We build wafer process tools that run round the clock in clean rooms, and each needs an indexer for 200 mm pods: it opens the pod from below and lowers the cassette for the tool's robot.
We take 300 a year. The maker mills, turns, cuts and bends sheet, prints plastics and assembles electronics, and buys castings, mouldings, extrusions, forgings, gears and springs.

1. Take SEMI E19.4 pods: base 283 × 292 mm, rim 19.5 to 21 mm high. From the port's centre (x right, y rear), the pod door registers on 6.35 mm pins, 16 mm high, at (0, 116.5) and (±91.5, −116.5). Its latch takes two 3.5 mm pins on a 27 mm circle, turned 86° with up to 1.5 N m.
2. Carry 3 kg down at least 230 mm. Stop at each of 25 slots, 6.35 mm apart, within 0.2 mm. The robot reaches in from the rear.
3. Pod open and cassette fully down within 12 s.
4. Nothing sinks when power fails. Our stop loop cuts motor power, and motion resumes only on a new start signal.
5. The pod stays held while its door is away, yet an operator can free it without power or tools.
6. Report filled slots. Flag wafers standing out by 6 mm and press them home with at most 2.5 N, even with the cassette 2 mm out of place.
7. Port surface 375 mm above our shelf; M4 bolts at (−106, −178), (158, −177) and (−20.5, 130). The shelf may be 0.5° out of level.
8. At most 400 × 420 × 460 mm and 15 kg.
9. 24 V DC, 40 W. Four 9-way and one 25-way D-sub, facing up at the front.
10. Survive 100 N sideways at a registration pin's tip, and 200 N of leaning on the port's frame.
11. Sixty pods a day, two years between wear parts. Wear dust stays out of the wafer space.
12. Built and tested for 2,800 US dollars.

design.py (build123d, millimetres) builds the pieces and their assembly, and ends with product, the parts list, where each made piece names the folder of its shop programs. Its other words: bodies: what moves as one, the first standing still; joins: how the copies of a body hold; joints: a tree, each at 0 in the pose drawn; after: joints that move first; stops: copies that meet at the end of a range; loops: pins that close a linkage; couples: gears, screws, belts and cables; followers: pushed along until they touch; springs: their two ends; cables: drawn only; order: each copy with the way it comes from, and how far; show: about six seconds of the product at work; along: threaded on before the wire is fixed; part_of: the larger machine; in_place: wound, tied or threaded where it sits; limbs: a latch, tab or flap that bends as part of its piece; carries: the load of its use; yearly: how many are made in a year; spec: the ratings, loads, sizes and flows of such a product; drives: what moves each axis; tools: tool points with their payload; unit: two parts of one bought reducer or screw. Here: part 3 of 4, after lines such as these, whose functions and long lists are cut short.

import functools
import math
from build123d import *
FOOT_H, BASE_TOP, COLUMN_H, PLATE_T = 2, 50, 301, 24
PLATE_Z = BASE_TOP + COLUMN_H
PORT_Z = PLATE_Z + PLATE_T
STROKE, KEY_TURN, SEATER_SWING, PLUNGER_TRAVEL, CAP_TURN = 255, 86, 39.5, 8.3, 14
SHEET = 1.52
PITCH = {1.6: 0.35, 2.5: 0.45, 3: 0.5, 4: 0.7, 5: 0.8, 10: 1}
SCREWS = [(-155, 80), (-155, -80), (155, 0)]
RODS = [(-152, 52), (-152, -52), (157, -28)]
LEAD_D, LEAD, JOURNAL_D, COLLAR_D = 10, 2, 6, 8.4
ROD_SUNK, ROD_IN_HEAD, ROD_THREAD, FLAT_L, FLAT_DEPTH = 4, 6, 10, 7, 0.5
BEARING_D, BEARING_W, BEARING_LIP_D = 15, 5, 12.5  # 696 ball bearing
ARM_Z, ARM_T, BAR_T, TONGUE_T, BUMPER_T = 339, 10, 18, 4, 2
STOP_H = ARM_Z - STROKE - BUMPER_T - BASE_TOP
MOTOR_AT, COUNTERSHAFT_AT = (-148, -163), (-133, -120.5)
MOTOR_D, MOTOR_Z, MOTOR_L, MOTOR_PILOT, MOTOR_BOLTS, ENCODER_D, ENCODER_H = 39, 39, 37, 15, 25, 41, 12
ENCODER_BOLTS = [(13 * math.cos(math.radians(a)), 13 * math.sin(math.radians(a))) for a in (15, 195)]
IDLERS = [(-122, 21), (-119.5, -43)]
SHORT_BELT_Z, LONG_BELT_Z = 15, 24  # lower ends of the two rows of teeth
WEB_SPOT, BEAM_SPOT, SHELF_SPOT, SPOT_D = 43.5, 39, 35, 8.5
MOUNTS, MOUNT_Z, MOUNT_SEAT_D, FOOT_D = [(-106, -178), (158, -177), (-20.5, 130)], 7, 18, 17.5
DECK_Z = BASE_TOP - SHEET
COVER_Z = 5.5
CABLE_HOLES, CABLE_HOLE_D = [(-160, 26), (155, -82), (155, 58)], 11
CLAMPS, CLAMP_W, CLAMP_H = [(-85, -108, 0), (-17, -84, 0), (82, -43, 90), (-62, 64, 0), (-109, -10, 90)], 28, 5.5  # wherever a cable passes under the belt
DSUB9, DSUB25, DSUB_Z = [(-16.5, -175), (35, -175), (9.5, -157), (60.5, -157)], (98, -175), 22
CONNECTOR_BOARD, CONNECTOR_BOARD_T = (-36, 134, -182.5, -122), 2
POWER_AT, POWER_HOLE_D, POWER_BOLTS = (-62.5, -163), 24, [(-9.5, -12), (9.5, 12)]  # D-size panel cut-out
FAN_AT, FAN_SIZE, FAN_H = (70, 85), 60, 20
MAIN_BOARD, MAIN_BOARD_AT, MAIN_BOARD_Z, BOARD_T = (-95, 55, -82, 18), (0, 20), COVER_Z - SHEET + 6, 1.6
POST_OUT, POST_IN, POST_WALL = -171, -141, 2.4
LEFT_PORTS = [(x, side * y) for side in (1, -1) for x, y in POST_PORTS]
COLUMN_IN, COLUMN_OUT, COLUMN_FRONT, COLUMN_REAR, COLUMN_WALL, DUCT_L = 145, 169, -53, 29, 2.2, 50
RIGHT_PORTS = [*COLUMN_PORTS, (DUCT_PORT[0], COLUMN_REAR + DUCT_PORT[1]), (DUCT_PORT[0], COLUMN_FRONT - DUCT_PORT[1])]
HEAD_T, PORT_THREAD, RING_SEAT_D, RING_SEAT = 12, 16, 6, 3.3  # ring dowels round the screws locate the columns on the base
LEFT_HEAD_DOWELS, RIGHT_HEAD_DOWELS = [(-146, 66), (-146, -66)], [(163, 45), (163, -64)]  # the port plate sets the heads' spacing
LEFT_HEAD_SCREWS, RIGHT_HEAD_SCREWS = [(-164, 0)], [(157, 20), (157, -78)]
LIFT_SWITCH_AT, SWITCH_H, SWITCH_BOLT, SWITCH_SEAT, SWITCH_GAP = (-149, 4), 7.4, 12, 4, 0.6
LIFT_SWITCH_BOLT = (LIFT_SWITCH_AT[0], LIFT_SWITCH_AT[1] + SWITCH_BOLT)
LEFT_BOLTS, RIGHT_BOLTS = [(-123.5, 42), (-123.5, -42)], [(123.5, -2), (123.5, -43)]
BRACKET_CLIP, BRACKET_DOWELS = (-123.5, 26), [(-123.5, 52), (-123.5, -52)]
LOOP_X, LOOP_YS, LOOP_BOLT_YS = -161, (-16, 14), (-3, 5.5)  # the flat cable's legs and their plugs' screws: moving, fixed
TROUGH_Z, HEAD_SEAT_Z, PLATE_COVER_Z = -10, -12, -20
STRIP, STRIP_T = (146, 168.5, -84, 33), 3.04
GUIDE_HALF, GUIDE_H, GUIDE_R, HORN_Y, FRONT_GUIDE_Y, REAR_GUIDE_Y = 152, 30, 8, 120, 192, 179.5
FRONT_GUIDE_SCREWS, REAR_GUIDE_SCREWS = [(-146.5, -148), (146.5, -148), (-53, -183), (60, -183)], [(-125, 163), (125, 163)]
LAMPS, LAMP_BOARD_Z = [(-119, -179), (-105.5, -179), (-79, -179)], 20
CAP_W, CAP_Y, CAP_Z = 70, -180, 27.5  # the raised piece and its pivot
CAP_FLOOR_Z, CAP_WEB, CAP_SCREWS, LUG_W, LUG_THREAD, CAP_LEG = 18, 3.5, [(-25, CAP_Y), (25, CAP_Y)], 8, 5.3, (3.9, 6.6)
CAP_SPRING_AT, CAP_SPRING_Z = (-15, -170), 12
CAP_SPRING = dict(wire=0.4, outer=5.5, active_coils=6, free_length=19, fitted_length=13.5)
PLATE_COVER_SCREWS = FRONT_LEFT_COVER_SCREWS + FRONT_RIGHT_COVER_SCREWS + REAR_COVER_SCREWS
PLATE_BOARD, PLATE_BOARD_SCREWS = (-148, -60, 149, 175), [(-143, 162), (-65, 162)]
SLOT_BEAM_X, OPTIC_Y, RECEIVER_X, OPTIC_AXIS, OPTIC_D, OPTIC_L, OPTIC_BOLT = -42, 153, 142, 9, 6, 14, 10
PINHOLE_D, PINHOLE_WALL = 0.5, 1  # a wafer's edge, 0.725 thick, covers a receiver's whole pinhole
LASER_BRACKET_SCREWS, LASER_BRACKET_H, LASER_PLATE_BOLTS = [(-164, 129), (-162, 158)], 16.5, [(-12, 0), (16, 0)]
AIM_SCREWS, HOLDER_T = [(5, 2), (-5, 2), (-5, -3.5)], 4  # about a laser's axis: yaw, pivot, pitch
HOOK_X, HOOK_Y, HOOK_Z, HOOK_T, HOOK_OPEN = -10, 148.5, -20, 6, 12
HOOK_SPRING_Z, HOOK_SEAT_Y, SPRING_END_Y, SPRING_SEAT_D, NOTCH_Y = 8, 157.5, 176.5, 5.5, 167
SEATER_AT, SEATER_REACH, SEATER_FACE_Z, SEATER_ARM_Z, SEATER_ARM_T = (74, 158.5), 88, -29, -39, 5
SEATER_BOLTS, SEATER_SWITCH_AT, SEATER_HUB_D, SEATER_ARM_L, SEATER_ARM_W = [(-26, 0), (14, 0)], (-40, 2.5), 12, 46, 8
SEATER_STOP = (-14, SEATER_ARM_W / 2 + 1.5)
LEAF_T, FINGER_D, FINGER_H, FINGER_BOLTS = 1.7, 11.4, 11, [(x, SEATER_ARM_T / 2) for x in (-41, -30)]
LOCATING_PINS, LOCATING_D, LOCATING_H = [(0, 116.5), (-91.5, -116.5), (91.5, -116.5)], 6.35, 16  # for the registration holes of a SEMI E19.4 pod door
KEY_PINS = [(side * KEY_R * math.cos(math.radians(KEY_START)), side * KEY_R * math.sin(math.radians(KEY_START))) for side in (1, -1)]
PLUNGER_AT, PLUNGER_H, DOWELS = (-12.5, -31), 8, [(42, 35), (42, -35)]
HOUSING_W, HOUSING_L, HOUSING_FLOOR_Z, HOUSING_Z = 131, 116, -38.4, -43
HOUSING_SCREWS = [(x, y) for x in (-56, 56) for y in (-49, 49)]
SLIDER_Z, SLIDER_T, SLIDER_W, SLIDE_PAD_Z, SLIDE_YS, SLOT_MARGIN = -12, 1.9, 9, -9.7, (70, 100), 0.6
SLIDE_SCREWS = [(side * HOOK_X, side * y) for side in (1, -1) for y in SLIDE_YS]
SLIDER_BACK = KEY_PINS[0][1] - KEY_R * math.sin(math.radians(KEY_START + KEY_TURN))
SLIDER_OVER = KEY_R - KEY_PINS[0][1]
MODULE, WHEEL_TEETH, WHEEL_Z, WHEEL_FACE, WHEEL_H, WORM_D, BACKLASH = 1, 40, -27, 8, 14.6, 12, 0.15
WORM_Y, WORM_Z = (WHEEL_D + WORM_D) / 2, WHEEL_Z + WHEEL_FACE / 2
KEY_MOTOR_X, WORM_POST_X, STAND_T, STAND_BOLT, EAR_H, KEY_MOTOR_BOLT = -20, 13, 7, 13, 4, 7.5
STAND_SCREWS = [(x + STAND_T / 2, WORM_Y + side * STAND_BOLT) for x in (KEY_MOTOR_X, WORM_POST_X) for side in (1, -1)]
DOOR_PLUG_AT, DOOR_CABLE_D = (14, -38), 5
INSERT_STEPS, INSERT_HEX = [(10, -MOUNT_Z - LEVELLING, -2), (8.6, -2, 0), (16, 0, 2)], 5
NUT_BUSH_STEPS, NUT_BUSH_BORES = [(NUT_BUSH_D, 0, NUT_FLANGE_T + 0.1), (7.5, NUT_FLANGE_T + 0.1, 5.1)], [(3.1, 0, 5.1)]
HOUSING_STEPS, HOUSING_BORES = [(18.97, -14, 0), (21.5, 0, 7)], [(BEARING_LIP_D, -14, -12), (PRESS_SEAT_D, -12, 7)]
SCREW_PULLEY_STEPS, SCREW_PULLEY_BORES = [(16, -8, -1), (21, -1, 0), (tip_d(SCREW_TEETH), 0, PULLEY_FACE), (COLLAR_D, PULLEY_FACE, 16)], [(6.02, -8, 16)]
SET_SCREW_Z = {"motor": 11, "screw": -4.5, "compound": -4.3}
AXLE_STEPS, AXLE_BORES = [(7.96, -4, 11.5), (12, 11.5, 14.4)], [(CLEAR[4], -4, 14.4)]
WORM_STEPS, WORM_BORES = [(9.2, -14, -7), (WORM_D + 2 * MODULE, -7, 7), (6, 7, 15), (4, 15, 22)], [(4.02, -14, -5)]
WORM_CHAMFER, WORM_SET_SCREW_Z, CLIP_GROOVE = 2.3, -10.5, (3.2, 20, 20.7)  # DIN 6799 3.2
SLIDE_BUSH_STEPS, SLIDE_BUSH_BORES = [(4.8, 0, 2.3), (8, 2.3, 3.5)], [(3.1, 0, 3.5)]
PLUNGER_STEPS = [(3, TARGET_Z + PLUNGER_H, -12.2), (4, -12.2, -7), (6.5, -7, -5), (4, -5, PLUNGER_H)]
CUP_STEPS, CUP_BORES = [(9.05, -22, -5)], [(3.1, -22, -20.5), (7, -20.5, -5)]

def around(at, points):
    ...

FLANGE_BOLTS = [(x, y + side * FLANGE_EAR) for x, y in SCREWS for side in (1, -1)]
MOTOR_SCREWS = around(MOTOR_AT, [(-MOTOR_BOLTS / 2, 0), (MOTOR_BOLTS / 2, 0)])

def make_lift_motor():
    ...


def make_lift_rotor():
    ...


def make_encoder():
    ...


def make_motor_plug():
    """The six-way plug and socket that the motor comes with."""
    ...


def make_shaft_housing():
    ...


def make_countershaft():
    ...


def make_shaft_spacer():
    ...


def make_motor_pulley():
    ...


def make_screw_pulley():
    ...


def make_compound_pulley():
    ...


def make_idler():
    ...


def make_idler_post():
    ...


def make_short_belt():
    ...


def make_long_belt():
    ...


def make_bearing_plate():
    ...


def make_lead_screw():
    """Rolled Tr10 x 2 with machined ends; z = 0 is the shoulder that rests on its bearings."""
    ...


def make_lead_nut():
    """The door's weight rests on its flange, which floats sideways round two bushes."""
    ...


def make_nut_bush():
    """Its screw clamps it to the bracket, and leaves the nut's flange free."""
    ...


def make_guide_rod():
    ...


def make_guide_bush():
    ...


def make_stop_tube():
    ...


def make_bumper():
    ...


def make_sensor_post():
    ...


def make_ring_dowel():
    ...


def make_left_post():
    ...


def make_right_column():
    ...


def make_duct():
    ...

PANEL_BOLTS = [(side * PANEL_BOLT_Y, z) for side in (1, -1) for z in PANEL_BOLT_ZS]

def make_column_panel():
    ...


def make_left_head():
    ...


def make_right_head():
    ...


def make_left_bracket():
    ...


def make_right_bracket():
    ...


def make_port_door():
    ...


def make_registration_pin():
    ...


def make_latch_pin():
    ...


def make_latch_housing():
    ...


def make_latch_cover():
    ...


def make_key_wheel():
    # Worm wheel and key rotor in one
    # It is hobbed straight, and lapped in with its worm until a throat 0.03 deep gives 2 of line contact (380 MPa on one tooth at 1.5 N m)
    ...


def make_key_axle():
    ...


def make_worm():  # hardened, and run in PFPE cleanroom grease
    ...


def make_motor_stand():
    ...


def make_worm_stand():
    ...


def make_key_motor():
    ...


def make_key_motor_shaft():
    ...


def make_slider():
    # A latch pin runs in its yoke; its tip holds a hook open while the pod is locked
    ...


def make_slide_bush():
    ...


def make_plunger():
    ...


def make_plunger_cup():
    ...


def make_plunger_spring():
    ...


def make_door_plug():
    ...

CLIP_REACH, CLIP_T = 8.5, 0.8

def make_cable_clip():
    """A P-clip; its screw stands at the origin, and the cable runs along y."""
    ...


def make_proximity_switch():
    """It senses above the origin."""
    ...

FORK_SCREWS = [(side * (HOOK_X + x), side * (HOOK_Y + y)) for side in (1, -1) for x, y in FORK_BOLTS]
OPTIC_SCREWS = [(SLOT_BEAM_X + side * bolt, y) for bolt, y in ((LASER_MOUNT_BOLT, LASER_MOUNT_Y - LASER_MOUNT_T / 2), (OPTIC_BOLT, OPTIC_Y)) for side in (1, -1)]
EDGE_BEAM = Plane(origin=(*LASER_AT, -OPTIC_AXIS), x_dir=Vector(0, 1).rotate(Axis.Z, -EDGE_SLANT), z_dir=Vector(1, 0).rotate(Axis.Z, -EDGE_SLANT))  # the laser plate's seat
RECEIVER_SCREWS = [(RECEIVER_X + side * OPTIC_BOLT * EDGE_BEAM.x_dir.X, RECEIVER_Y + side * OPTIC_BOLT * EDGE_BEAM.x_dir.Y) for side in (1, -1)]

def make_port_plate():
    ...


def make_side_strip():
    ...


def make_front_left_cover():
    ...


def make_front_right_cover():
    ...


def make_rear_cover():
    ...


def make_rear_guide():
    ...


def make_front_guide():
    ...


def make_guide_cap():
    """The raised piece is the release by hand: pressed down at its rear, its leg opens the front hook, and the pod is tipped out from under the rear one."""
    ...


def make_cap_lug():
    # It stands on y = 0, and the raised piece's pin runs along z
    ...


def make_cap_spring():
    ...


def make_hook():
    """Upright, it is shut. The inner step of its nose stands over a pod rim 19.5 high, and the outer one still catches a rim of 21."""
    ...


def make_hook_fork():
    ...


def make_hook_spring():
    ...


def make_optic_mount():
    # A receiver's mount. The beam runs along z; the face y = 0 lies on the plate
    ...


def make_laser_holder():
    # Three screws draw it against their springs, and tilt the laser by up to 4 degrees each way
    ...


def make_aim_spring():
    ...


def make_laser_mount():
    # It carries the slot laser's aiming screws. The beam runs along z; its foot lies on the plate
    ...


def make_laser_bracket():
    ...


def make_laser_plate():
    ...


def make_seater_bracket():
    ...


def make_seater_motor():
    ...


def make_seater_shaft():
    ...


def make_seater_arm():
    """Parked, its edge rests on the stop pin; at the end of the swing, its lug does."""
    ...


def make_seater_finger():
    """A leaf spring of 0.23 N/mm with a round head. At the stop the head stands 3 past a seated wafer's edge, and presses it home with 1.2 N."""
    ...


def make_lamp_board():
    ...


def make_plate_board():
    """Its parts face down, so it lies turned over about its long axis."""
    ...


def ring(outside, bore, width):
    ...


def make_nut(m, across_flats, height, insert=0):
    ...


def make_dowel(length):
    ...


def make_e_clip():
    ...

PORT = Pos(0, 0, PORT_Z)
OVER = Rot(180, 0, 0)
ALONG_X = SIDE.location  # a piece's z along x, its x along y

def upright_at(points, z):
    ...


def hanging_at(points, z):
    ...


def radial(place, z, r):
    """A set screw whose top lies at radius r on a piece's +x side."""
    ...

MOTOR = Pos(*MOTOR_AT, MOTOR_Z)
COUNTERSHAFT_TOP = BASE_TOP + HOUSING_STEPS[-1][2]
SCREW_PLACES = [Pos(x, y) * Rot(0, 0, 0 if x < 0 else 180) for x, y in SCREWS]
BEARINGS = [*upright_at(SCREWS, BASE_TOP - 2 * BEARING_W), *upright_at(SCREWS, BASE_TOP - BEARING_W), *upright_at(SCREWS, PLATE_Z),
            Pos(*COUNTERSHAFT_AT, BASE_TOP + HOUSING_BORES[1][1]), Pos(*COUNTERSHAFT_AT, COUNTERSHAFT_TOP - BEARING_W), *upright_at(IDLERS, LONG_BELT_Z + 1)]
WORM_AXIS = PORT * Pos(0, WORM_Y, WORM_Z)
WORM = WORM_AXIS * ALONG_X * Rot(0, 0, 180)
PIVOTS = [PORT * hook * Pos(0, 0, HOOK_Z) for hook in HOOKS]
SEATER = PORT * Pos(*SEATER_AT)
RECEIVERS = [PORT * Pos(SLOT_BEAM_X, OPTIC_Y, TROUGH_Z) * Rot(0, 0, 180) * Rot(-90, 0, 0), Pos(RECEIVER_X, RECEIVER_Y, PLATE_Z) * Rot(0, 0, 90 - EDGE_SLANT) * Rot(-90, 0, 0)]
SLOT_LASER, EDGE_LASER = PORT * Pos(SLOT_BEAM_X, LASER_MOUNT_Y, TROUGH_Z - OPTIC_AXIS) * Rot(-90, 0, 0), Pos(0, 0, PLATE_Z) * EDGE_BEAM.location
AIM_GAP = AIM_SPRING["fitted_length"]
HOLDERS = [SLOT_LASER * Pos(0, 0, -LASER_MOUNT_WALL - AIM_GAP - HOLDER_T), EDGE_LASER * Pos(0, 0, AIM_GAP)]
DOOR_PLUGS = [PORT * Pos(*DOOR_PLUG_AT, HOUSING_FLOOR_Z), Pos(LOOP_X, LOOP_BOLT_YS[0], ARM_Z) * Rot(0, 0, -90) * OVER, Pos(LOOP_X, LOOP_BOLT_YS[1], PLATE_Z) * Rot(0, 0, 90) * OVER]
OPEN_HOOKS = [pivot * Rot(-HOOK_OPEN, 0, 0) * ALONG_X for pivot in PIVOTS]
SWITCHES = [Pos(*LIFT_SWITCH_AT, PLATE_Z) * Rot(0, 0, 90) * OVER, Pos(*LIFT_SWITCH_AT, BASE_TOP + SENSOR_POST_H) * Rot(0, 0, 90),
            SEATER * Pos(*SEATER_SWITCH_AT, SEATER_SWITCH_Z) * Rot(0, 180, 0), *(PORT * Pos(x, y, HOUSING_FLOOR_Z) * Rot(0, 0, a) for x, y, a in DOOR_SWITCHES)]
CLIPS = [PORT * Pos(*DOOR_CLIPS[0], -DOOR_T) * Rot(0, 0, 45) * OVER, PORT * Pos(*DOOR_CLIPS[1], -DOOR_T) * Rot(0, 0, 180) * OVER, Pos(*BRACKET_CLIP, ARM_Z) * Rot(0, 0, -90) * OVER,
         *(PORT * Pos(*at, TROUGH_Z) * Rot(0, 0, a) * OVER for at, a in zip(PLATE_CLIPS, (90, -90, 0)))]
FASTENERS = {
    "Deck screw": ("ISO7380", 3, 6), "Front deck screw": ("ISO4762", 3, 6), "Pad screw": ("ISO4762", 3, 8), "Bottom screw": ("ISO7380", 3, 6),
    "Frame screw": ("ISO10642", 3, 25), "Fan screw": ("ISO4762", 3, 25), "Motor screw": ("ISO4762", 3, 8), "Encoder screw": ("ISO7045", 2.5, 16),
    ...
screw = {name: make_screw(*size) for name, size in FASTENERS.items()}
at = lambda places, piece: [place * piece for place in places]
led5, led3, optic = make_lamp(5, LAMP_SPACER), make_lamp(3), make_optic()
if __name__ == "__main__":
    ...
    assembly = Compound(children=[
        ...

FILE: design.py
        MOTOR * make_lift_motor(),  # Lift motor-1
        MOTOR * make_lift_rotor(),  # Lift rotor-1
        MOTOR * Pos(0, 0, MOTOR_L) * make_encoder(),  # Encoder-1
        MOTOR * make_motor_plug(),  # Motor plug-1
        *at(hanging_at(MOTOR_SCREWS, SHELF_SPOT), screw["Motor screw"]),  # Motor screw
        *at(upright_at(around(MOTOR_AT, ENCODER_BOLTS), MOTOR_Z + MOTOR_L + ENCODER_H), screw["Encoder screw"]),  # Encoder screw
        Pos(*MOTOR_AT, SHORT_BELT_Z) * make_motor_pulley(),  # Motor pulley-1
        Pos(*COUNTERSHAFT_AT, BASE_TOP) * make_shaft_housing(),  # Shaft housing-1
        Pos(*COUNTERSHAFT_AT, COUNTERSHAFT_TOP) * make_countershaft(),  # Countershaft-1
        Pos(*COUNTERSHAFT_AT, BASE_TOP + HOUSING_BORES[1][1] + BEARING_W) * make_shaft_spacer(),  # Shaft spacer-1
        Pos(*COUNTERSHAFT_AT, SHORT_BELT_Z) * make_compound_pulley(),  # Compound pulley-1
        *at([place * Pos(0, 0, LONG_BELT_Z) for place in SCREW_PLACES], make_screw_pulley()),  # Screw pulley
        *at([radial(place * Pos(0, 0, LONG_BELT_Z), SET_SCREW_Z["screw"], 7.5) for place in SCREW_PLACES], screw["Pulley set screw"]),  # Pulley set screw
        radial(Pos(*COUNTERSHAFT_AT, SHORT_BELT_Z), SET_SCREW_Z["compound"], 7.5) * screw["Pulley set screw"],  # Pulley set screw-4
        radial(Pos(*MOTOR_AT, SHORT_BELT_Z), SET_SCREW_Z["motor"], 6.5) * screw["Pulley set screw"],  # Pulley set screw-5
        *at(hanging_at(SCREWS, LONG_BELT_Z + SCREW_PULLEY_STEPS[0][1]), make_nut(5, 8, 4.7, 1.5)),  # Lock nut
        *at(upright_at(IDLERS, LONG_BELT_Z), make_idler()),  # Idler
        *at(upright_at(IDLERS, LONG_BELT_Z + 1 + BEARING_W), make_idler_post()),  # Idler post
        Pos(*IDLERS[0], DECK_Z) * screw["Idler screw"],  # Idler screw-1
        Pos(*IDLERS[1], DECK_Z + 0.8) * screw["Tension screw"],  # Tension screw-1
        Pos(*IDLERS[1], DECK_Z) * ring(9, 4.3, 0.8),  # Tension washer-1
        *at(hanging_at(IDLERS, LONG_BELT_Z + 1), make_nut(4, 7, 3.2, 1.8)),  # Idler nut
        Pos(0, 0, SHORT_BELT_Z + 0.5) * make_short_belt(),  # Short belt-1
        Pos(0, 0, LONG_BELT_Z + 0.5) * make_long_belt(),  # Long belt-1
        *at(BEARINGS, ring(8.9, JOURNAL_D, BEARING_W)),  # Inner ring
        *at(BEARINGS, ring(BEARING_D, 9, BEARING_W)),  # Outer ring
        *at(upright_at(SCREWS, BASE_TOP), make_bearing_plate()),  # Bearing plate
        *at(upright_at(FLANGE_BOLTS, BASE_TOP + SHEET), screw["Bearing screw"]),  # Bearing screw
        *at([place * Pos(0, 0, BASE_TOP) for place in SCREW_PLACES], make_lead_screw()),  # Lead screw
        *at(upright_at(SCREWS, ARM_Z), make_lead_nut()),  # Lead nut
        *at(hanging_at(FLANGE_BOLTS, ARM_Z), make_nut_bush()),  # Nut bush
        *at(hanging_at(FLANGE_BOLTS, ARM_Z - NUT_BUSH_STEPS[-1][2]), screw["Nut screw"]),  # Nut screw
        *at(upright_at(RODS, BASE_TOP - ROD_SUNK), make_guide_rod()),  # Guide rod
        *at(upright_at(RODS[::2], ARM_Z), make_guide_bush()),  # Guide bush
        *at(upright_at(RODS, BASE_TOP), make_stop_tube()),  # Stop tube
        *at(upright_at(RODS, BASE_TOP + STOP_H) + upright_at(RODS, PLATE_Z - BUMPER_T), make_bumper()),  # Bumper
        *at(hanging_at(RODS + [LIFT_SWITCH_BOLT], BEAM_SPOT), screw["Rod screw"]),  # Rod screw
        Pos(*LIFT_SWITCH_BOLT, BASE_TOP) * make_sensor_post(),  # Sensor post-1
        *at(SWITCHES, make_proximity_switch()),  # Proximity switch
        *at([place * Pos(SWITCH_BOLT, 0, SWITCH_SEAT) for place in SWITCHES], screw["Switch screw"]),  # Switch screw
        *at([place * Pos(0, 0, SWITCH_SEAT) for place in DOOR_PLUGS], screw["Switch screw"]),  # Switch screw
        *at([Pos(0, 0, BASE_TOP), Pos(0, 0, PLATE_Z) * OVER], make_left_post()),  # Left post
        Pos(POST_OUT, 0, BASE_TOP) * ALONG_X * make_column_panel(),  # Column panel-1
        *at([Pos(POST_OUT, y, BASE_TOP + z) * Rot(0, -90, 0) for y, z in PANEL_BOLTS], screw["Panel screw"]),  # Panel screw
        *at([EDGE_LASER * place for place in hanging_at(LASER_PLATE_BOLTS, -SHEET)], screw["Panel screw"]),  # Panel screw
        Pos(0, 0, BASE_TOP) * make_right_column(),  # Right column-1
        *at([Pos(0, COLUMN_REAR, BASE_TOP), Pos(0, COLUMN_FRONT, PLATE_Z) * OVER], make_duct()),  # Duct
        *at(hanging_at(LEFT_PORTS + RIGHT_PORTS, BEAM_SPOT), screw["Column screw"]),  # Column screw
        *at(upright_at(LEFT_PORTS + RIGHT_PORTS, BASE_TOP), make_ring_dowel()),  # Ring dowel
        *at(upright_at(LEFT_HEAD_DOWELS + RIGHT_HEAD_DOWELS, PLATE_Z), make_dowel(16)),  # Head dowel
        Pos(0, 0, PLATE_Z) * make_left_head(),  # Left head-1
        Pos(0, 0, PLATE_Z) * make_right_head(),  # Right head-1
        *at(upright_at(LEFT_PORTS + RIGHT_PORTS, PLATE_Z + HEAD_T), screw["Head screw"]),  # Head screw
        Pos(0, 0, ARM_Z) * make_left_bracket(),  # Left bracket-1
        Pos(0, 0, ARM_Z) * make_right_bracket(),  # Right bracket-1
        *at(hanging_at(LEFT_BOLTS + RIGHT_BOLTS, ARM_Z), screw["Bracket screw"]),  # Bracket screw
        PORT * make_port_door(),  # Port door-1
        *at(upright_at(LOCATING_PINS, PORT_Z), make_registration_pin()),  # Registration pin
        *at(upright_at(DOWELS, PORT_Z - 24) + upright_at(BRACKET_DOWELS, ARM_Z), make_dowel(24)),  # Door dowel
        PORT * make_latch_housing(),  # Latch housing-1
        PORT * Pos(0, 0, HOUSING_Z - SHEET) * make_latch_cover(),  # Latch cover-1
        *at(hanging_at(HOUSING_SCREWS, PORT_Z + HOUSING_Z - SHEET), screw["Housing screw"]),  # Housing screw
        PORT * Pos(0, 0, WHEEL_Z) * make_key_wheel(),  # Key wheel-1
        PORT * Pos(0, 0, WHEEL_Z) * make_key_axle(),  # Key axle-1
        PORT * Pos(0, 0, WHEEL_Z + AXLE_STEPS[-1][2]) * screw["Axle screw"],  # Axle screw-1
        *at(upright_at(KEY_PINS, PORT_Z), make_latch_pin()),  # Latch pin
        WORM * make_worm(),  # Worm-1
        radial(WORM * Rot(0, 0, 180), WORM_SET_SCREW_Z, 4.5) * screw["Hub set screw"],  # Hub set screw-1
        WORM * Pos(0, 0, WORM_STEPS[-1][1]) * ring(6.9, 4, 5),  # Worm inner ring-1
        WORM * Pos(0, 0, WORM_STEPS[-1][1]) * ring(13, 7.1, 5),  # Worm outer ring-1
        WORM * Pos(0, 0, CLIP_GROOVE[1]) * make_e_clip(),  # Worm clip-1
        WORM_AXIS * Pos(KEY_MOTOR_X, 0) * ALONG_X * make_motor_stand(),  # Motor stand-1
        WORM_AXIS * Pos(WORM_POST_X, 0) * ALONG_X * make_worm_stand(),  # Worm stand-1
        WORM_AXIS * Pos(KEY_MOTOR_X, 0) * ALONG_X * make_key_motor(),  # Key motor-1
        WORM_AXIS * Pos(KEY_MOTOR_X, 0) * ALONG_X * make_key_motor_shaft(),  # Key motor shaft-1
        *at([WORM_AXIS * Pos(KEY_MOTOR_X + STAND_T, 0, side * KEY_MOTOR_BOLT) * ALONG_X for side in (1, -1)], screw["Key motor screw"]),  # Key motor screw
        *at(upright_at(STAND_SCREWS, PORT_Z + HOUSING_FLOOR_Z + EAR_H), screw["Stand screw"]),  # Stand screw
        *at([PORT * Pos(0, 0, SLIDER_Z) * Rot(0, 0, a) for a in (0, 180)], make_slider()),  # Slider
        *at(hanging_at(SLIDE_SCREWS, PORT_Z + SLIDE_PAD_Z), make_slide_bush()),  # Slide bush
        *at(hanging_at(SLIDE_SCREWS, PORT_Z + SLIDE_PAD_Z - SLIDE_BUSH_STEPS[-1][2]), screw["Slide screw"]),  # Slide screw
        PORT * Pos(*PLUNGER_AT) * make_plunger(),  # Plunger-1
        PORT * Pos(*PLUNGER_AT) * make_plunger_cup(),  # Plunger cup-1
        PORT * Pos(*PLUNGER_AT, CUP_BORES[1][1]) * make_plunger_spring(),  # Plunger spring-1
        *at(DOOR_PLUGS, make_door_plug()),  # Door plug
        *at(CLIPS, make_cable_clip()),  # Cable clip

        *at([place * Pos(0, 0, 2 * CLIP_T) for place in CLIPS], screw["Clip screw"]),  # Clip screw
        PORT * make_port_plate(),  # Port plate-1
        PORT * Pos(0, 0, -STRIP_T) * make_side_strip(),  # Side strip-1
        *at(upright_at(LEFT_HEAD_SCREWS + RIGHT_HEAD_SCREWS, PORT_Z), screw["Plate screw"]),  # Plate screw
        *at(upright_at(RODS, PORT_Z), screw["Tie screw"]),  # Tie screw
        PORT * Pos(0, 0, PLATE_COVER_Z - SHEET) * make_front_left_cover(),  # Front left cover-1
        PORT * Pos(0, 0, PLATE_COVER_Z - SHEET) * make_front_right_cover(),  # Front right cover-1
        PORT * Pos(0, 0, PLATE_COVER_Z - SHEET) * make_rear_cover(),  # Rear cover-1
        *at(hanging_at(PLATE_COVER_SCREWS, PORT_Z + PLATE_COVER_Z - SHEET), screw["Cover screw"]),  # Cover screw
        PORT * Pos(0, PLATE_BOARD[2] + PLATE_BOARD[3], HEAD_SEAT_Z) * OVER * make_plate_board(),  # Plate board-1
        PORT * make_front_guide(),  # Front guide-1
        PORT * make_rear_guide(),  # Rear guide-1
        *at(upright_at(FRONT_GUIDE_SCREWS + REAR_GUIDE_SCREWS, PORT_Z + GUIDE_H), screw["Guide screw"]),  # Guide screw
        PORT * make_guide_cap(),  # Guide cap-1
        *at([place * ALONG_X for place in upright_at(CAP_SCREWS, PORT_Z + CAP_FLOOR_Z)], make_cap_lug()),  # Cap lug
        *at([PORT * Pos(x - 10, y, CAP_Z) * ALONG_X for x, y in CAP_SCREWS], make_dowel(20)),  # Cap pin
        PORT * Pos(*CAP_SPRING_AT, CAP_SPRING_Z) * make_cap_spring(),  # Cap spring-1
        *at(hanging_at(CAP_SCREWS, PORT_Z + CAP_FLOOR_Z - CAP_WEB), screw["Cap screw"]),  # Cap screw
        PORT * Pos(0, 0, LAMP_BOARD_Z - BOARD_T) * make_lamp_board(),  # Lamp board-1
        *at(upright_at(LAMPS[:2], PORT_Z + LAMP_BOARD_Z), led5),  # Green lamp
        PORT * Pos(*LAMPS[2], LAMP_BOARD_Z) * led5,  # Amber lamp-1
        *at(OPEN_HOOKS, make_hook()),  # Hook
        *at(PIVOTS, make_hook_fork()),  # Hook fork
        *at([pivot * Pos(-10, 0) * ALONG_X for pivot in PIVOTS], make_dowel(20)),  # Hook pin
        *at([pivot * Pos(0, HOOK_SEAT_Y - HOOK_Y, HOOK_SPRING_Z - HOOK_Z) * Rot(-90, 0, 0) for pivot in PIVOTS], make_hook_spring()),  # Hook spring
        *at(hanging_at(FORK_SCREWS, PORT_Z + TROUGH_Z - 10), screw["Fork screw"]),  # Fork screw
        *at(RECEIVERS, make_optic_mount()),  # Optic mount
        SLOT_LASER * make_laser_mount(),  # Laser mount-1
        *at(hanging_at(OPTIC_SCREWS, PORT_Z + TROUGH_Z - 6) + hanging_at(RECEIVER_SCREWS, PLATE_Z - 6), screw["Optic screw"]),  # Optic screw
        *at(HOLDERS, make_laser_holder()),  # Laser holder
        *at([place * Pos(0, 0, OPTIC_L - 6) for place in HOLDERS], optic),  # Laser
        *at([holder * place for holder, z in zip(HOLDERS, (HOLDER_T, -AIM_GAP)) for place in upright_at(AIM_SCREWS, z)], make_aim_spring()),  # Aim spring
        *at([SLOT_LASER * place for place in upright_at(AIM_SCREWS, 0)] + [EDGE_LASER * place for place in hanging_at(AIM_SCREWS, -SHEET)], screw["Aim screw"]),  # Aim screw
        *at([place * Pos(0, OPTIC_AXIS, -PINHOLE_WALL) for place in RECEIVERS], optic),  # Receiver
        Pos(0, 0, PLATE_Z) * make_laser_bracket(),  # Laser bracket-1
        EDGE_LASER * Pos(0, 0, -SHEET) * make_laser_plate(),  # Laser plate-1
        PORT * Pos(*LASER_BRACKET_SCREWS[0]) * screw["Laser bracket screw"],  # Laser bracket screw-1
        Pos(*LASER_BRACKET_SCREWS[1], PLATE_Z - 12) * OVER * screw["Laser bracket bolt"],  # Laser bracket bolt-1
        SEATER * make_seater_bracket(),  # Seater bracket-1
        *at(hanging_at(around(SEATER_AT, SEATER_BOLTS), PORT_Z + TROUGH_Z - 10), screw["Seater screw"]),  # Seater screw
        SEATER * Pos(0, 0, SEATER_FACE_Z) * make_seater_motor(),  # Seater motor-1
        SEATER * Pos(0, 0, SEATER_FACE_Z) * make_seater_shaft(),  # Seater shaft-1
        *at([SEATER * Pos(x, 0, SEATER_FACE_Z - 2.5) * OVER for x in (-4.5, 4.5)], screw["Seater motor screw"]),  # Seater motor screw
        SEATER * Pos(0, 0, SEATER_ARM_Z) * make_seater_arm(),  # Seater arm-1
        radial(SEATER, SEATER_ARM_Z + SEATER_ARM_T / 2, 4) * screw["Hub set screw"],  # Hub set screw-2
        SEATER * Pos(*SEATER_STOP, SEATER_ARM_Z) * make_dowel(16),  # Stop pin-1
        SEATER * Pos(0, 0, SEATER_ARM_Z) * make_seater_finger(),  # Seater finger-1
        *at([SEATER * Pos(x, -SEATER_ARM_W / 2 - LEAF_T, SEATER_ARM_Z + z) * Rot(90, 0, 0) for x, z in FINGER_BOLTS], screw["Finger screw"]),  # Finger screw
    ])


# ---- The product
def copies(name, *numbers):
    return [f"{name}-{n}" for n in numbers]


def first(name, count, start=1):
    return copies(name, *range(start, start + count))


def bearing(*numbers):
    return copies("Inner ring", *numbers) + copies("Outer ring", *numbers)


def made(material, finish, *names, **more):
    return {name: {"folder": name.lower().replace(" ", "_"), "material": material, "finish": finish, **more} for name in names}


def unit(name, finish, grams, material="steel", threads=()):
    return {"bought": name, "finish": finish, "material": material, "grams": grams, "threads": list(threads)}


def thread(d, start, end, male=False):
    return {"male": male, "d": d, "pitch": PITCH[d], "from": list(start), "to": list(end)}


def put(names, way, travel=60):
    return {"put": [names] if isinstance(names, str) else names, "from": list(way), "travel": travel}


def spindle(name, at, axis=(0, 0, 1), on="frame", **more):
    return {"name": name, "type": "hinge", "on": on, "moves": name, "at": list(at), "axis": list(axis), **more}


def cable(d, *points, finish="black rubber"):
    """Points are (x, y, z), on the frame, or (body, x, y, z); each may be followed by its direction."""
    through = []
    for p in points:
        if isinstance(p, list):
            through[-1].append(p)
        else:
            through.append([p[0], list(p[1:])] if isinstance(p[0], str) else ["frame", list(p)])
    return {"d": d, "finish": finish, "through": through}


def pair(*points):
    """A red and a black lead, side by side."""
    beside = [p if isinstance(p, list) else (p[0] + 1.1, p[1] + 0.6, p[2]) for p in points]
    return cable(1.2, *points, finish="red plastic"), cable(1.2, *beside)


UP, DOWN, LEFT, RIGHT, FORE, AFT = [0, 0, 1], [0, 0, -1], [-1, 0, 0], [1, 0, 0], [0, -1, 0], [0, 1, 0]
MAIN_PLUGS = {"power": (-76, -73), "host": (-17, -66), "motor": (-82, -50), "limit": (-80, -30), "front": (47, -48), "fan": (-39, 11), "rear": (-62, 11)}
PLATE_PLUGS = {"harness": (-84, 170), "edge": (-103, 170), "seater": (-116, 170), "laser": (-134, 170), "door": (-130, 154), "home": (-115, 154), "parked": (-86, 154), "slot": (-75, 154)}
LAMP_PLUGS, RIBBON_AT = {"harness": (-104, -168), "laser": (-90, -168)}, (-17, -129)
plug = lambda name: (*around(MAIN_BOARD_AT, [MAIN_PLUGS[name]])[0], MAIN_BOARD_Z + BOARD_T)
plate_plug = lambda name: (*PLATE_PLUGS[name], PORT_Z + HEAD_SEAT_Z - BOARD_T - 3)
lamp_plug = lambda name: (*LAMP_PLUGS[name], PORT_Z + LAMP_BOARD_Z - BOARD_T)
LEAD_SCREW, LIFT_MOTOR = "lead screw Tr10 x 2 with machined ends and acetal flange nut", "DC servo motor 39 mm 24 V 20 W, 0.05 N m at 3500 rpm"
KEY_MOTOR, SEATER_MOTOR = "DC gear motor 22 mm 24 V 6 W, 0.2 N m at 300 rpm", "DC gear motor 12 mm 24 V 0.5 W, 0.18 N m at 5 rpm"
FAN = "high-pressure fan 60 x 20 with brushless motor 24 V 5.3 W, 290 Pa at 10800 rpm"
ALONG_BEAM, AGAINST_BEAM = list(EDGE_BEAM.z_dir), list(-EDGE_BEAM.z_dir)
FLOOR_RUN = COVER_Z + 1 + CLAMP_H / 2  # cables pass through their clamps at this height

product = {
    "name": "Wafer pod indexer, 200 mm",
    "yearly": 300,
    "part_of": "wafer process tool",
    "pieces": {
        **made("aluminium A356", "black paint", "Base", threads=[thread(10, (x, y, MOUNT_Z), (x, y, 0)) for x, y in MOUNTS]),
        **made("stainless steel 303", "stainless steel", "Mounting insert", threads=[thread(10, (0, 0, INSERT_STEPS[0][1]), (0, 0, INSERT_STEPS[0][2]), male=True)]),
        **made("aluminium A356", "black paint", "Port door"),
        **made("aluminium 6061-T6", "black paint", "Port plate", "Deck pad", "Filter frame", "Shaft housing", "Left head", "Right head", "Left bracket", "Right bracket", "Latch housing",
               "Hook fork", "Optic mount", "Laser mount", "Laser bracket", "Seater bracket", "Seater arm"),
        **made("aluminium 6063-T6", "black paint", "Left post", "Right column", "Duct"),
        **made("aluminium 5052-H32", "black paint", "Deck", "Wire cover", "Bottom cover", "Column panel", "Side strip", "Latch cover", "Front left cover", "Front right cover", "Rear cover", "Laser plate"),
        **made("aluminium 6061-T6", "aluminium", "Motor pulley", "Screw pulley", "Compound pulley", "Idler", "Sensor post", "Motor stand", "Worm stand", "Laser holder", "Cap lug"),
        **made("stainless steel 303", "stainless steel", "Countershaft", "Shaft spacer", "Idler post", "Registration pin", "Key axle", "Plunger", "Ring dowel", "Nut bush"),
        **made("stainless steel 420", "stainless steel", "Latch pin", "Worm"),
        **made("stainless steel 304", "stainless steel", "Bearing plate", "Slider", "Hook spring", "Plunger spring", "Cap spring", "Aim spring"),
        **made("stainless steel 304", "blackened steel", "Hook"),
        **made("hardened shaft steel", "steel", "Guide rod"),
        **made("phosphor bronze", "bronze", "Key wheel"),
        **made("brass C360", "brass", "Slide bush", "Plunger cup"),
        **made("acetal (POM)", "black plastic", "Front guide", "Rear guide", "Stop tube"),
        **made("acetal (POM)", "white plastic", "Seater finger"),
        **made("PA12", "dark grey plastic", "Guide cap"),
        **made("rubber NBR", "black rubber", "Bumper"),
        **made("foam", "dark grey rubber", "Filter gasket"),
        **made("FR4", "green plastic", "Main board", "Connector board", "Lamp board", "Plate board"),
        **{name: {"bought": f"{standard} M{m}x{length}", "finish": "stainless steel"} for name, (standard, m, length) in FASTENERS.items()},
        "Standoff": {"bought": "STANDOFF M3x6"}, "Ledge nut": {"bought": "ISO4032 M3"}, "Socket nut": {"bought": "ISO4032 M3"},
        "Idler nut": {"bought": "ISO10511 M4"}, "Lock nut": {"bought": "ISO7040 M5"},
        "Tension washer": {"bought": "ISO7089 M4"}, "Door dowel": {"bought": "ISO2338 3x24"}, "Hook pin": {"bought": "ISO2338 3x20"}, "Worm clip": {"bought": "DIN6799 3.2"},
        "Head dowel": {"bought": "ISO2338 3x16"}, "Stop pin": {"bought": "ISO2338 3x16"}, "Cap pin": {"bought": "ISO2338 3x20"},
        "Inner ring": {"bought": "BEARING 696"}, "Outer ring": {"bought": "BEARING 696"}, "Worm inner ring": {"bought": "BEARING 624"}, "Worm outer ring": {"bought": "BEARING 624"},
        "Lead screw": unit(LEAD_SCREW, "stainless steel", 165, threads=[thread(5, (0, 0, -41.5), (0, 0, -33.5), male=True)]),
        "Lead nut": unit(LEAD_SCREW, "black plastic", 3, "acetal"),
        "Guide bush": unit("wrapped PTFE-lined bush 05DU06, 5/16 x 3/8 x 3/8 inch", "steel", 1.5),
        "Lift motor": unit(LIFT_MOTOR, "#b9b070 paint", 250, threads=[*(thread(3, (x, 0, 0), (x, 0, 6)) for x in (-MOTOR_BOLTS / 2, MOTOR_BOLTS / 2)),
                                                                       *(thread(2.5, (x, y, MOTOR_L), (x, y, MOTOR_L - 6)) for x, y in ENCODER_BOLTS)]),
        "Lift rotor": unit(LIFT_MOTOR, "steel", 7),
        "Encoder": unit("optical encoder 41 mm, 500 lines, 5 V", "#8d918c plastic", 20, "PC"),
        "Motor plug": unit(LIFT_MOTOR, "#77736a plastic", 4, "PA6"),
        "Key motor": unit(KEY_MOTOR, "steel", 62, threads=[thread(2.5, (0, y, 0), (0, y, -5)) for y in (-KEY_MOTOR_BOLT, KEY_MOTOR_BOLT)]),
        "Key motor shaft": unit(KEY_MOTOR, "steel", 3),
        "Seater motor": unit(SEATER_MOTOR, "steel", 11, threads=[thread(1.6, (x, 0, 0), (x, 0, 3.5)) for x in (-4.5, 4.5)]),
        "Seater shaft": unit(SEATER_MOTOR, "steel", 1),
        "Fan": unit(FAN, "black plastic", 45, "PBT"), "Impeller": unit(FAN, "black plastic", 15, "PBT"),
        "Filter": unit("pleated ULPA filter panel 140 x 97 x 13", "white plastic", 40, "paper"),
        "Mesh": unit("expanded metal guard 140 x 97, 6 x 9.6 mesh", "stainless steel", 16),
        "Short belt": unit("toothed belt HTD 165-3M-6", "black rubber", 2, "rubber"), "Long belt": unit("toothed belt HTD 960-3M-6", "black rubber", 13, "rubber"),
        "Serial plug": unit("D-sub plug 9-way, upright, with jack posts and board locks", "nickel", 8), "Parallel plug": unit("D-sub plug 25-way, upright, with jack posts and board locks", "nickel", 14),
        "Power socket": unit("4-pole round panel socket 24 V 6 A, D size", "black plastic", 15, "PA6"),
        "Status lamp": unit("green LED 3 mm 2 V 10 mA", "#3f6a55 plastic", 0.2, "epoxy"), "Fault lamp": unit("amber LED 3 mm 2 V 10 mA", "#a8862e plastic", 0.2, "epoxy"),
        "Green lamp": unit("green LED 5 mm on a spacer, 2 V 10 mA", "#1f7a5c plastic", 0.3, "epoxy"), "Amber lamp": unit("amber LED 5 mm on a spacer, 2 V 10 mA", "#b8662e plastic", 0.3, "epoxy"),
        "Proximity switch": unit("inductive proximity switch 8 x 23, NPN, 24 V 15 mA", "dark grey plastic", 4, "PBT"),
        "Laser": unit("laser module 6 mm, 650 nm, class 2, 5 V 30 mA", "brass", 2, "brass"), "Receiver": unit("phototransistor module 6 mm, 5 V", "black plastic", 1, "PC"),
        "Door plug": unit("8-way keyed junction plug and socket with strain relief, 24 V 2 A", "white plastic", 4, "PA6"),
        "Cable clip": unit("P-clip for 5 mm cable", "white plastic", 0.5, "PA6"),
        "Cable clamp": unit("self-adhesive snap clamp for cables 28 wide", "white plastic", 1.2, "PA6"),
    },
    "bodies": {
        "frame": [],
        "door": ["Port door-1", "Left bracket-1", "Right bracket-1", "Latch housing-1", "Latch cover-1", "Key axle-1", "Axle screw-1", "Motor stand-1", "Worm stand-1", "Worm outer ring-1",
                 "Key motor-1", "Plunger cup-1", "Plunger spring-1", *first("Door plug", 2), *first("Lead nut", 3), *first("Nut bush", 6), *first("Nut screw", 6), *first("Guide bush", 2), *first("Bracket screw", 4),
                 *first("Registration pin", 3), *first("Door dowel", 4), *first("Housing screw", 4), *first("Key motor screw", 2), *first("Stand screw", 4), *first("Slide bush", 4),
                 *first("Slide screw", 4), *first("Cable clip", 3), *first("Clip screw", 3), *first("Proximity switch", 3, 4), *first("Switch screw", 5, 4)],
        **{f"screw {k}": [f"Lead screw-{k}", f"Screw pulley-{k}", f"Pulley set screw-{k}", f"Lock nut-{k}", *copies("Inner ring", k, k + 3, k + 6)] for k in (1, 2, 3)},
        "countershaft": ["Countershaft-1", "Shaft spacer-1", "Compound pulley-1", "Pulley set screw-4", *copies("Inner ring", 10, 11)],
        "lift rotor": ["Lift rotor-1", "Motor pulley-1", "Pulley set screw-5"],
        **{f"idler {k}": [f"Idler-{k}", f"Outer ring-{11 + k}"] for k in (1, 2)},
        "key": ["Key wheel-1", *first("Latch pin", 2)],
        "worm": ["Worm-1", "Hub set screw-1", "Worm inner ring-1", "Worm clip-1", "Key motor shaft-1"],
        "rear slider": ["Slider-1"], "front slider": ["Slider-2"], "rear hook": ["Hook-1"], "front hook": ["Hook-2"], "release": ["Guide cap-1"], "plunger": ["Plunger-1"],
        "seater": ["Seater arm-1", "Seater shaft-1", "Hub set screw-2", "Seater finger-1", *first("Finger screw", 2)],
        "fan": ["Impeller-1"],
    },
    "joins": [
        *([f"Outer ring-{k}", seat, "press"] for k, seat in enumerate(["Base-1"] * 6 + ["Left head-1"] * 2 + ["Right head-1"] + ["Shaft housing-1"] * 2 + first("Idler", 2), 1)),
        ["Shaft housing-1", "Base-1", "glue"], ["Worm outer ring-1", "Worm stand-1", "glue"],  # retaining compound
        *([name, "Bottom cover-1", "press"] for name in first("Standoff", 6)),  # they clinch into the sheet
        *([name, "Connector board-1", "solder"] for name in [*first("Serial plug", 4), "Parallel plug-1", "Fault lamp-1", *first("Status lamp", 2)]),
        *([name, "Lamp board-1", "solder"] for name in [*first("Green lamp", 2), "Amber lamp-1"]),
        *([f"Bumper-{k}", seat, "glue"] for k, seat in enumerate(["Left head-1"] * 2 + ["Right head-1"], 4)),
        *([f"Bumper-{k}", f"Guide rod-{k}", "press"] for k in (1, 2, 3)),  # stretched over the rod, they keep the stop tubes down
        ["Guide bush-1", "Left bracket-1", "press"], ["Guide bush-2", "Right bracket-1", "press"],
        *([name, "Port door-1", "press"] for name in [*first("Registration pin", 3), *first("Door dowel", 2), "Plunger cup-1"]),
        *([name, "Key wheel-1", "press"] for name in first("Latch pin", 2)),
        ["Hook pin-1", "Hook fork-1", "press"], ["Hook pin-2", "Hook fork-2", "press"],
        ["Stop pin-1", "Seater bracket-1", "press"], *([f"Cap pin-{k}", f"Cap lug-{k}", "press"] for k in (1, 2)),
        *([name, "Left bracket-1", "press"] for name in copies("Door dowel", 3, 4)),
        *([f"Head dowel-{k}", seat, "press"] for k, seat in enumerate(["Left head-1"] * 2 + ["Right head-1"] * 2, 1)),
        *([name, "Bottom cover-1", "glue"] for name in first("Cable clamp", 5)),
        # The lasers are aimed by their three screws in the finished, powered indexer, and are changed with their holders.
        *([f"{optic}-{k}", f"{seat}-{k}", "glue"] for optic, seat in (("Laser", "Laser holder"), ("Receiver", "Optic mount")) for k in (1, 2)),
    ],
    "joints": [
        {"name": "lift", "type": "slide", "on": "frame", "moves": "door", "at": [*RODS[0], ARM_Z], "axis": UP, "range": [-STROKE, 0], "after": {"key": KEY_TURN}},
        spindle("key", (0, 0, PORT_Z + WHEEL_Z), on="door", range=[0, KEY_TURN]),
        spindle("seater", (*SEATER_AT, PORT_Z + SEATER_FACE_Z), range=[0, SEATER_SWING]),
        *(spindle(f"screw {k}", (*at, BASE_TOP)) for k, at in enumerate(SCREWS, 1)),
        spindle("countershaft", (*COUNTERSHAFT_AT, BASE_TOP)), spindle("lift rotor", (*MOTOR_AT, MOTOR_Z)),
        *(spindle(f"idler {k}", (*at, LONG_BELT_Z + 3)) for k, at in enumerate(IDLERS, 1)),
        spindle("worm", (0, WORM_Y, PORT_Z + WORM_Z), RIGHT, on="door"),
        spindle("fan", (*FAN_AT, SHELF_SPOT - FAN_H / 2)),
        *({"name": f"{end} slider", "type": "slide", "on": "door", "moves": f"{end} slider", "at": [side * HOOK_X, side * SLIDE_YS[0], PORT_Z + SLIDER_Z], "axis": [0, side, 0],
           "range": [-SLIDER_BACK - SLOT_MARGIN, SLIDER_OVER + SLOT_MARGIN]} for end, side in (("rear", 1), ("front", -1))),
        *(spindle(f"{end} hook", (side * HOOK_X, side * HOOK_Y, PORT_Z + HOOK_Z), (side, 0, 0), range=[-5, HOOK_OPEN]) for end, side in (("rear", 1), ("front", -1))),
        spindle("release", (0, CAP_Y, PORT_Z + CAP_Z), LEFT, range=[0, CAP_TURN], after={"key": KEY_TURN}),
        {"name": "plunger", "type": "slide", "on": "door", "moves": "plunger", "at": [*PLUNGER_AT, PORT_Z], "axis": UP, "range": [-PLUNGER_TRAVEL, 0]},
    ],
    "limbs": [{"name": "finger", "of": "Seater finger-1", "box": [[-SEATER_REACH - FINGER_D, -FINGER_D, -1], [-SEATER_ARM_L - 1, FINGER_D, FINGER_H + 1]],
               "at": [SEATER_AT[0] - SEATER_ARM_L - 1, SEATER_AT[1] - (SEATER_ARM_W + LEAF_T) / 2, PORT_Z + SEATER_ARM_Z + SEATER_ARM_T / 2], "axis": DOWN, "range": [0, 10]}],
    "stops": [
        *({"joint": "seater", "at": at, "between": ["Seater arm-1", "Stop pin-1"]} for at in (0, SEATER_SWING)),
        *({"joint": "release", "at": at, "between": ["Guide cap-1", "Front guide-1"]} for at in (0, CAP_TURN)),
        {"joint": "lift", "at": 0, "between": ["Left bracket-1", "Bumper-4"]}, {"joint": "lift", "at": -STROKE, "between": ["Left bracket-1", "Bumper-1"]},
        {"joint": "plunger", "at": 0, "between": ["Plunger-1", "Port door-1"]}, {"joint": "plunger", "at": -PLUNGER_TRAVEL, "between": ["Plunger-1", "Plunger cup-1"]},
        *({"joint": f"{end} hook", "at": HOOK_OPEN, "between": [f"Hook-{k}", "Port plate-1"]} for k, end in ((1, "rear"), (2, "front"))),
    ],
    "loops": [{"between": [f"{end} slider", "key"], "type": "slot", "along": RIGHT, "at": [*at, PORT_Z + SLIDER_Z + 1], "axis": UP} for end, at in zip(("rear", "front"), KEY_PINS)],
    "couples": [
        *({"follows": f"screw {k}", "drive": "lift", "ratio": -360 / LEAD, "between": [f"Lead screw-{k}", f"Lead nut-{k}"], "unit": True} for k in (1, 2, 3)),
        {"follows": "countershaft", "drive": "screw 3", "between": ["Compound pulley-1", "Screw pulley-3"], "belt": "Long belt-1"},
        {"follows": "lift rotor", "drive": "countershaft", "between": ["Motor pulley-1", "Compound pulley-1"], "belt": "Short belt-1"},
        *({"follows": f"idler {k}", "drive": f"screw {k}", "between": [f"Idler-{k}", f"Screw pulley-{k}"], "belt": "Long belt-1", "crossed": True} for k in (1, 2)),
        {"follows": "worm", "drive": "key", "ratio": WHEEL_TEETH, "between": ["Worm-1", "Key wheel-1"]},
    ],
    "followers": [{"joint": "rear hook", "between": ["Hook-1", "Slider-1"], "toward": 1}, {"joint": "front hook", "between": ["Hook-2", "Slider-2", "Guide cap-1"], "toward": 1}],
    "springs": [
        {"copy": "Cap spring-1", "from": ["frame", [*CAP_SPRING_AT, PORT_Z + CAP_SPRING_Z]], "to": ["release", [*CAP_SPRING_AT, PORT_Z + CAP_SPRING_Z + CAP_SPRING["fitted_length"]]]},
        *({"copy": f"Hook spring-{k}", "from": ["frame", [side * HOOK_X, side * SPRING_END_Y, PORT_Z + HOOK_SPRING_Z]], "to": [f"{end} hook", [side * HOOK_X, side * HOOK_SEAT_Y, PORT_Z + HOOK_SPRING_Z]]}
          for k, end, side in ((1, "rear", 1), (2, "front", -1))),
        {"copy": "Plunger spring-1", "from": ["door", [*PLUNGER_AT, PORT_Z + CUP_BORES[1][1]]], "to": ["plunger", [*PLUNGER_AT, PORT_Z + PLUNGER_STEPS[2][1]]]},
    ],
    # Lift: 0.05 N m x 3 through the belts, 2 mm lead at 30 % gives 140 N, and 120 N after belts and bearings; the current limit holds it to 96 N. The screws lock themselves.
    # Key: 0.2 N m x 40 at 31 % gives 2.5 N m, and 1.5 with a dry worm. The peaks are those of the bridges' current limits, 0.8 A and 0.36 A.
    # Seater: 1,000 ohm in series with its 240 ohm winding holds a stall to 19 mA, 0.17 N m. Set screws and slide screws have threadlocker.
    # Fan: 3.5 l/s through the filter, 0.45 l/s of it down each lead screw's column, so air enters the slots at 0.15 m/s.
    "drives": [
        {"joint": "lift", "by": ["Lift motor-1", "Lift rotor-1"], "rated": 96, "peak": 96, "speed": 35},
        {"joint": "key", "by": ["Key motor-1", "Key motor shaft-1"], "rated": 1.5, "peak": 2.5, "speed": 45},
        {"joint": "seater", "by": ["Seater motor-1", "Seater shaft-1"], "rated": 0.15, "peak": 0.17, "speed": 8},
        {"joint": "fan", "by": ["Fan-1", "Impeller-1"], "rated": 0.003, "peak": 0.005, "speed": 64800},
    ],
    "tools": [{"on": "Port door-1", "at": [0, 0, PORT_Z], "payload_kg": 3}],
    "carries": [{"on": ["Port door-1"], "newtons": 30}],
    # Rails: +24 V, 3 A, from the host through the round socket, fuse F1 and diode D1 of the main board. +5 V, 1 A, from converter U2.
    #   VM, 24 V, 1.2 A peak, from +24 V through the make contact of relay K1 and the soft switch Q1. The host's stop loop (25-way plug, pins 1 and 2) holds both in;
    #   U1 reads the loop and both sides of Q1, and closes Q1 only at the host's start signal, so nothing restarts by itself.
    # Earth: the socket's third pole, 0 V, the D-sub shells and the boards' screws are bonded to the frame, and the door by its cable's eighth core, under its plug's screw.
    # Lift motor: bridge U3 on VM, and encoder: U1 on +5 V, both by the motor cable. Fan: +24 V, by the fan cable. Lower switch: +24 V and U1, by the limit cable.
    # Key motor: bridge U4 on VM, and the locked, open and pod switches: +24 V and U1, by the rear harness, the plate board and the door cable.
    # Seater motor: bridge U5 on VM; home and seater switches, edge laser and both receivers: U1; all by the rear harness and the plate board.
    # Lamps and slot laser: U1 and +5 V, by the front harness and the lamp board. Host lines: U6 to U8 and U1, by the ribbon and the connector board.
    # Each harness is drawn as one cable, without its plugs
    "cables": [
        cable(4, (*POWER_AT, SHELF_SPOT - 17), DOWN, (-64, -149, 8.5), AFT, (-76, -108, FLOOR_RUN), AFT, (-76, -84, 12), (-76, -63, 27), plug("power"), DOWN, finish="red plastic"),
        cable(1, (*RIBBON_AT, DSUB_Z - CONNECTOR_BOARD_T), DOWN, (-17, -118, 9), (-17, -84, FLOOR_RUN), AFT, (-17, -67, 13), (-17, -53, 25), plug("host"), DOWN, finish="grey plastic"),
        cable(4, (-123, -155, 51), DOWN, (-123, -155, 34), DOWN, (-112, -145, 13), (-92, -108, FLOOR_RUN), AFT, (-88, -76, 12), (-84, -55, 24), (-82, -40, 29), plug("motor"), DOWN),
        *pair((40, 85, 17), LEFT, (20, 88, 8), (-36, 92, 8), (-53, 64, FLOOR_RUN), FORE, (-47, 48, 13), (-40, 36, 24), plug("fan"), DOWN),
        cable(2, (-149, 23, 79), AFT, (-154, 29, 75), (-160, 27, 64), (*CABLE_HOLES[0], 52), DOWN, (*CABLE_HOLES[0], 30), DOWN, (-152, 12, 9), (-130, -8, 8), (-109, -10, FLOOR_RUN), RIGHT,
              (-97, -10, 14), (-86, -10, 24), plug("limit"), DOWN),
        cable(5, lamp_plug("harness"), DOWN, (-100, -170, 374), DOWN, (-85, -171, 360), RIGHT, (30, -172, 361.6), RIGHT, (132, -172, 360), RIGHT, (151, -152, 360), AFT, (150.5, -104, 360), AFT,
              (151, -87, 344), DOWN, (155, -82, 200), DOWN, (155, -82, 50), DOWN, (155, -82, 36), DOWN, (144, -79, 14), (112, -54, 8.5), (82, -44, FLOOR_RUN), LEFT, (66, -39, 13), (55, -31, 26), plug("front"), DOWN),
        cable(5, plate_plug("harness"), RIGHT, (-40, 172.5, 360), RIGHT, (60, 172.5, 360), RIGHT, (120, 172.5, 361.6), RIGHT, (132, 172.5, 361), RIGHT, (154, 150, 360), FORE, (154, 105, 360), FORE, (150.5, 80, 360), FORE,
              (151, 62, 343), DOWN, (155, 58, 200), DOWN, (155, 58, 50), DOWN, (155, 58, 34), DOWN, (143, 63, 13), (112, 74, 8.5), (20, 80, 8.5), (-40, 86, 8.5), (-62, 64, FLOOR_RUN), FORE, (-62, 50, 13), (-62, 39, 27), plug("rear"), DOWN),
        cable(DOOR_CABLE_D, ("door", 18, -38, 346), LEFT, ("door", 8, -39, 350), ("door", -3, -54, 354), FORE, ("door", -8, -75, 353.6), ("door", -26, -84, 353.6), ("door", -50, -82, 353.6),
              ("door", -65.5, -70, 353.6), [-1, 1, 0], ("door", -77, -45, 353.6), ("door", -80.5, 0, 353.6), AFT, ("door", -91, 15.5, 348), ("door", -108, 17.5, 338), ("door", -123.5, 17.5, 335.6), LEFT,
              ("door", -136, 6, 335), ("door", -143, -11, 333), ("door", LOOP_X + 5, -18, 333), LEFT, finish="grey plastic"),
        # A flat high-flex cable, 8 cores, 1 x 8.5, hangs between two junction plugs and takes up the stroke; it rolls at 15 times its thickness, 3 clear of its neighbours.
        cable(1, ("door", LOOP_X, LOOP_YS[0], ARM_Z - 12), DOWN, (LOOP_X, LOOP_YS[1], 198), UP, (LOOP_X, LOOP_YS[1], PLATE_Z - 12), UP, finish="grey plastic"),
        cable(DOOR_CABLE_D, (LOOP_X + 1, 18, PLATE_Z), UP, (-160, 34, 366), AFT, (-160, 66, 366.5), AFT, (-152, 106, 366.2), (-149, 117, 361.6), AFT, plate_plug("door"), finish="grey plastic"),
        cable(2, (-149, 23, 347.3), AFT, (-155, 28, 348.5), (-157.5, 27, 357), UP, (-157, 31, 365), (-156.7, 40, 365), (-156.7, 66, 365), AFT, (-149.5, 105, 364.3), (-143, 117, 360), (-143, 140, 357), (-134, 150, 355), plate_plug("home")),
        *pair((-165.5, 117.5, 342), (-166.5, 117.5, 348), UP, (-163, 119, 356), (-155, 124, 358), (-154, 140, 357), (-150, 162, 357), plate_plug("laser")),
        *pair((152, 90, 342), RIGHT, (158, 96, 343), (154, 116, 346), (148, 140, 353), (141, 157, 358), (125, 168.5, 357), LEFT, (0, 168.5, 357), LEFT, (-70, 165, 355), plate_plug("edge")),
        *pair((-42, 163, 356), AFT, (-49, 167, 357), (-62, 156, 356), plate_plug("slot")),
        *pair((74, 164, 362), AFT, (66, 169, 363), (20, 168.5, 363), LEFT, (-52, 168, 361), (-72, 166.5, 353), (-100, 165, 354), plate_plug("seater")),
        cable(2, (15, 161, 345.3), LEFT, (8, 166, 348), (-3, 167, 356), (-20, 166, 357), (-55, 164, 353), (-76, 158, 354), plate_plug("parked")),
        *pair((-42, -159, 356), FORE, (-50, -168, 358), (-88, -167.5, 360), (-96, -167.5, 370), UP, lamp_plug("laser"), UP),
        cable(2, ("door", -56, WORM_Y, 352), LEFT, ("door", -60, 16, 352), ("door", -50, -20, 352), ("door", -25, -44, 350), ("door", 0, -45, 348), ("door", 19, -42, 345)),
        cable(1.2, ("door", 18, -35, 346), LEFT, ("door", 14.5, -34, 345), ("door", *DOOR_PLUG_AT, 341), finish="green plastic"),
        cable(1.5, ("door", -23.2, -12.8, 340.3), LEFT, ("door", -38, -22, 341), ("door", -36, -39, 342), ("door", -5, -42, 342), ("door", 18, -41, 344)),
        cable(1.5, ("door", 31.5, -5.1, 340.3), RIGHT, ("door", 37, -14, 341), ("door", 30, -33, 344), FORE),
        cable(1.5, ("door", -31.5, -31, 340.3), LEFT, ("door", -35, -37, 343), ("door", -5, -40, 344.5), ("door", 18, -39, 347)),
    ],
    "order": [
        {"put": ["Base-1"]},
        put(first("Mounting insert", 3), UP), put(bearing(1, 2, 3), UP), put(bearing(4, 5, 6), UP), put(first("Bearing plate", 3), UP), put(first("Bearing screw", 6), UP),
        put("Shaft housing-1", UP), put(bearing(10), UP), put("Shaft spacer-1", UP), put(bearing(11), UP), put("Countershaft-1", UP, 70),
        put("Compound pulley-1", DOWN), put("Pulley set screw-4", RIGHT, 8),
        {"group": "motor", "steps": [{"put": ["Lift motor-1", "Lift rotor-1", "Motor plug-1"]}, put("Encoder-1", UP), put(first("Encoder screw", 2), UP),
                                     put("Motor pulley-1", DOWN), put("Pulley set screw-5", RIGHT, 8)]},
        put("@motor", UP), put(first("Motor screw", 2), DOWN),
        put(first("Lead screw", 3) + first("Lead nut", 3), UP), put(first("Screw pulley", 3), DOWN), put(first("Lock nut", 3), DOWN),
        put(first("Pulley set screw", 2), RIGHT, 8), put("Pulley set screw-3", LEFT, 8),
        {"group": "fixed idler", "steps": [{"put": ["Idler-1"]}, put(bearing(12), DOWN), put("Idler post-1", UP)]},
        {"group": "tensioner", "steps": [{"put": ["Idler-2"]}, put(bearing(13), DOWN), put("Idler post-2", UP)]},
        put("@fixed idler", DOWN), put("@tensioner", DOWN), put("Tension washer-1", UP), put(["Idler screw-1", "Tension screw-1"], UP), put(first("Idler nut", 2), DOWN),
        {"put": ["Long belt-1"], "in_place": "wound"}, {"put": ["Short belt-1"], "in_place": "wound"},  # slipped slack over the pulleys, then tensioned
        put("Wire cover-1", UP), put(copies("Deck screw", 4, 5), UP), put("Deck pad-1", UP), put(first("Pad screw", 2), DOWN),
        put("Filter gasket-1", UP), put("Filter-1", UP), put("Mesh-1", UP), put("Filter frame-1", UP), put(first("Frame screw", 4), UP),
        put("Sensor post-1", UP), put("Rod screw-4", DOWN), put("Proximity switch-2", UP), put("Switch screw-2", UP),
        {"group": "left carriage", "steps": [{"put": ["Left bracket-1"]}, put("Guide bush-1", UP), put(copies("Door dowel", 3, 4), UP), put("Cable clip-3", DOWN), put("Clip screw-3", DOWN),
                                             put("Door plug-2", DOWN), put("Switch screw-8", DOWN)]},
        {"group": "right carriage", "steps": [{"put": ["Right bracket-1"]}, put("Guide bush-2", UP)]},
        put(first("Guide rod", 3), UP), put(first("Rod screw", 3), DOWN), put(first("Stop tube", 3), UP, 330), put(first("Bumper", 3), UP, 330),
        put("@left carriage", UP), put("@right carriage", UP), put(first("Nut bush", 6), DOWN, 20), put(first("Nut screw", 6), DOWN, 20),
        put(first("Ring dowel", 8), UP), put(first("Left post", 2) + ["Right column-1"], UP, 330), put(first("Duct", 2), UP, 330), put(first("Column screw", 8), DOWN),
        {"group": "left top", "steps": [{"put": ["Left head-1"]}, put(bearing(7, 8), DOWN), put(copies("Bumper", 4, 5), DOWN), put(first("Head dowel", 2), UP),
                                        put(["Proximity switch-1", "Door plug-3"], DOWN), put(copies("Switch screw", 1, 9), DOWN)]},
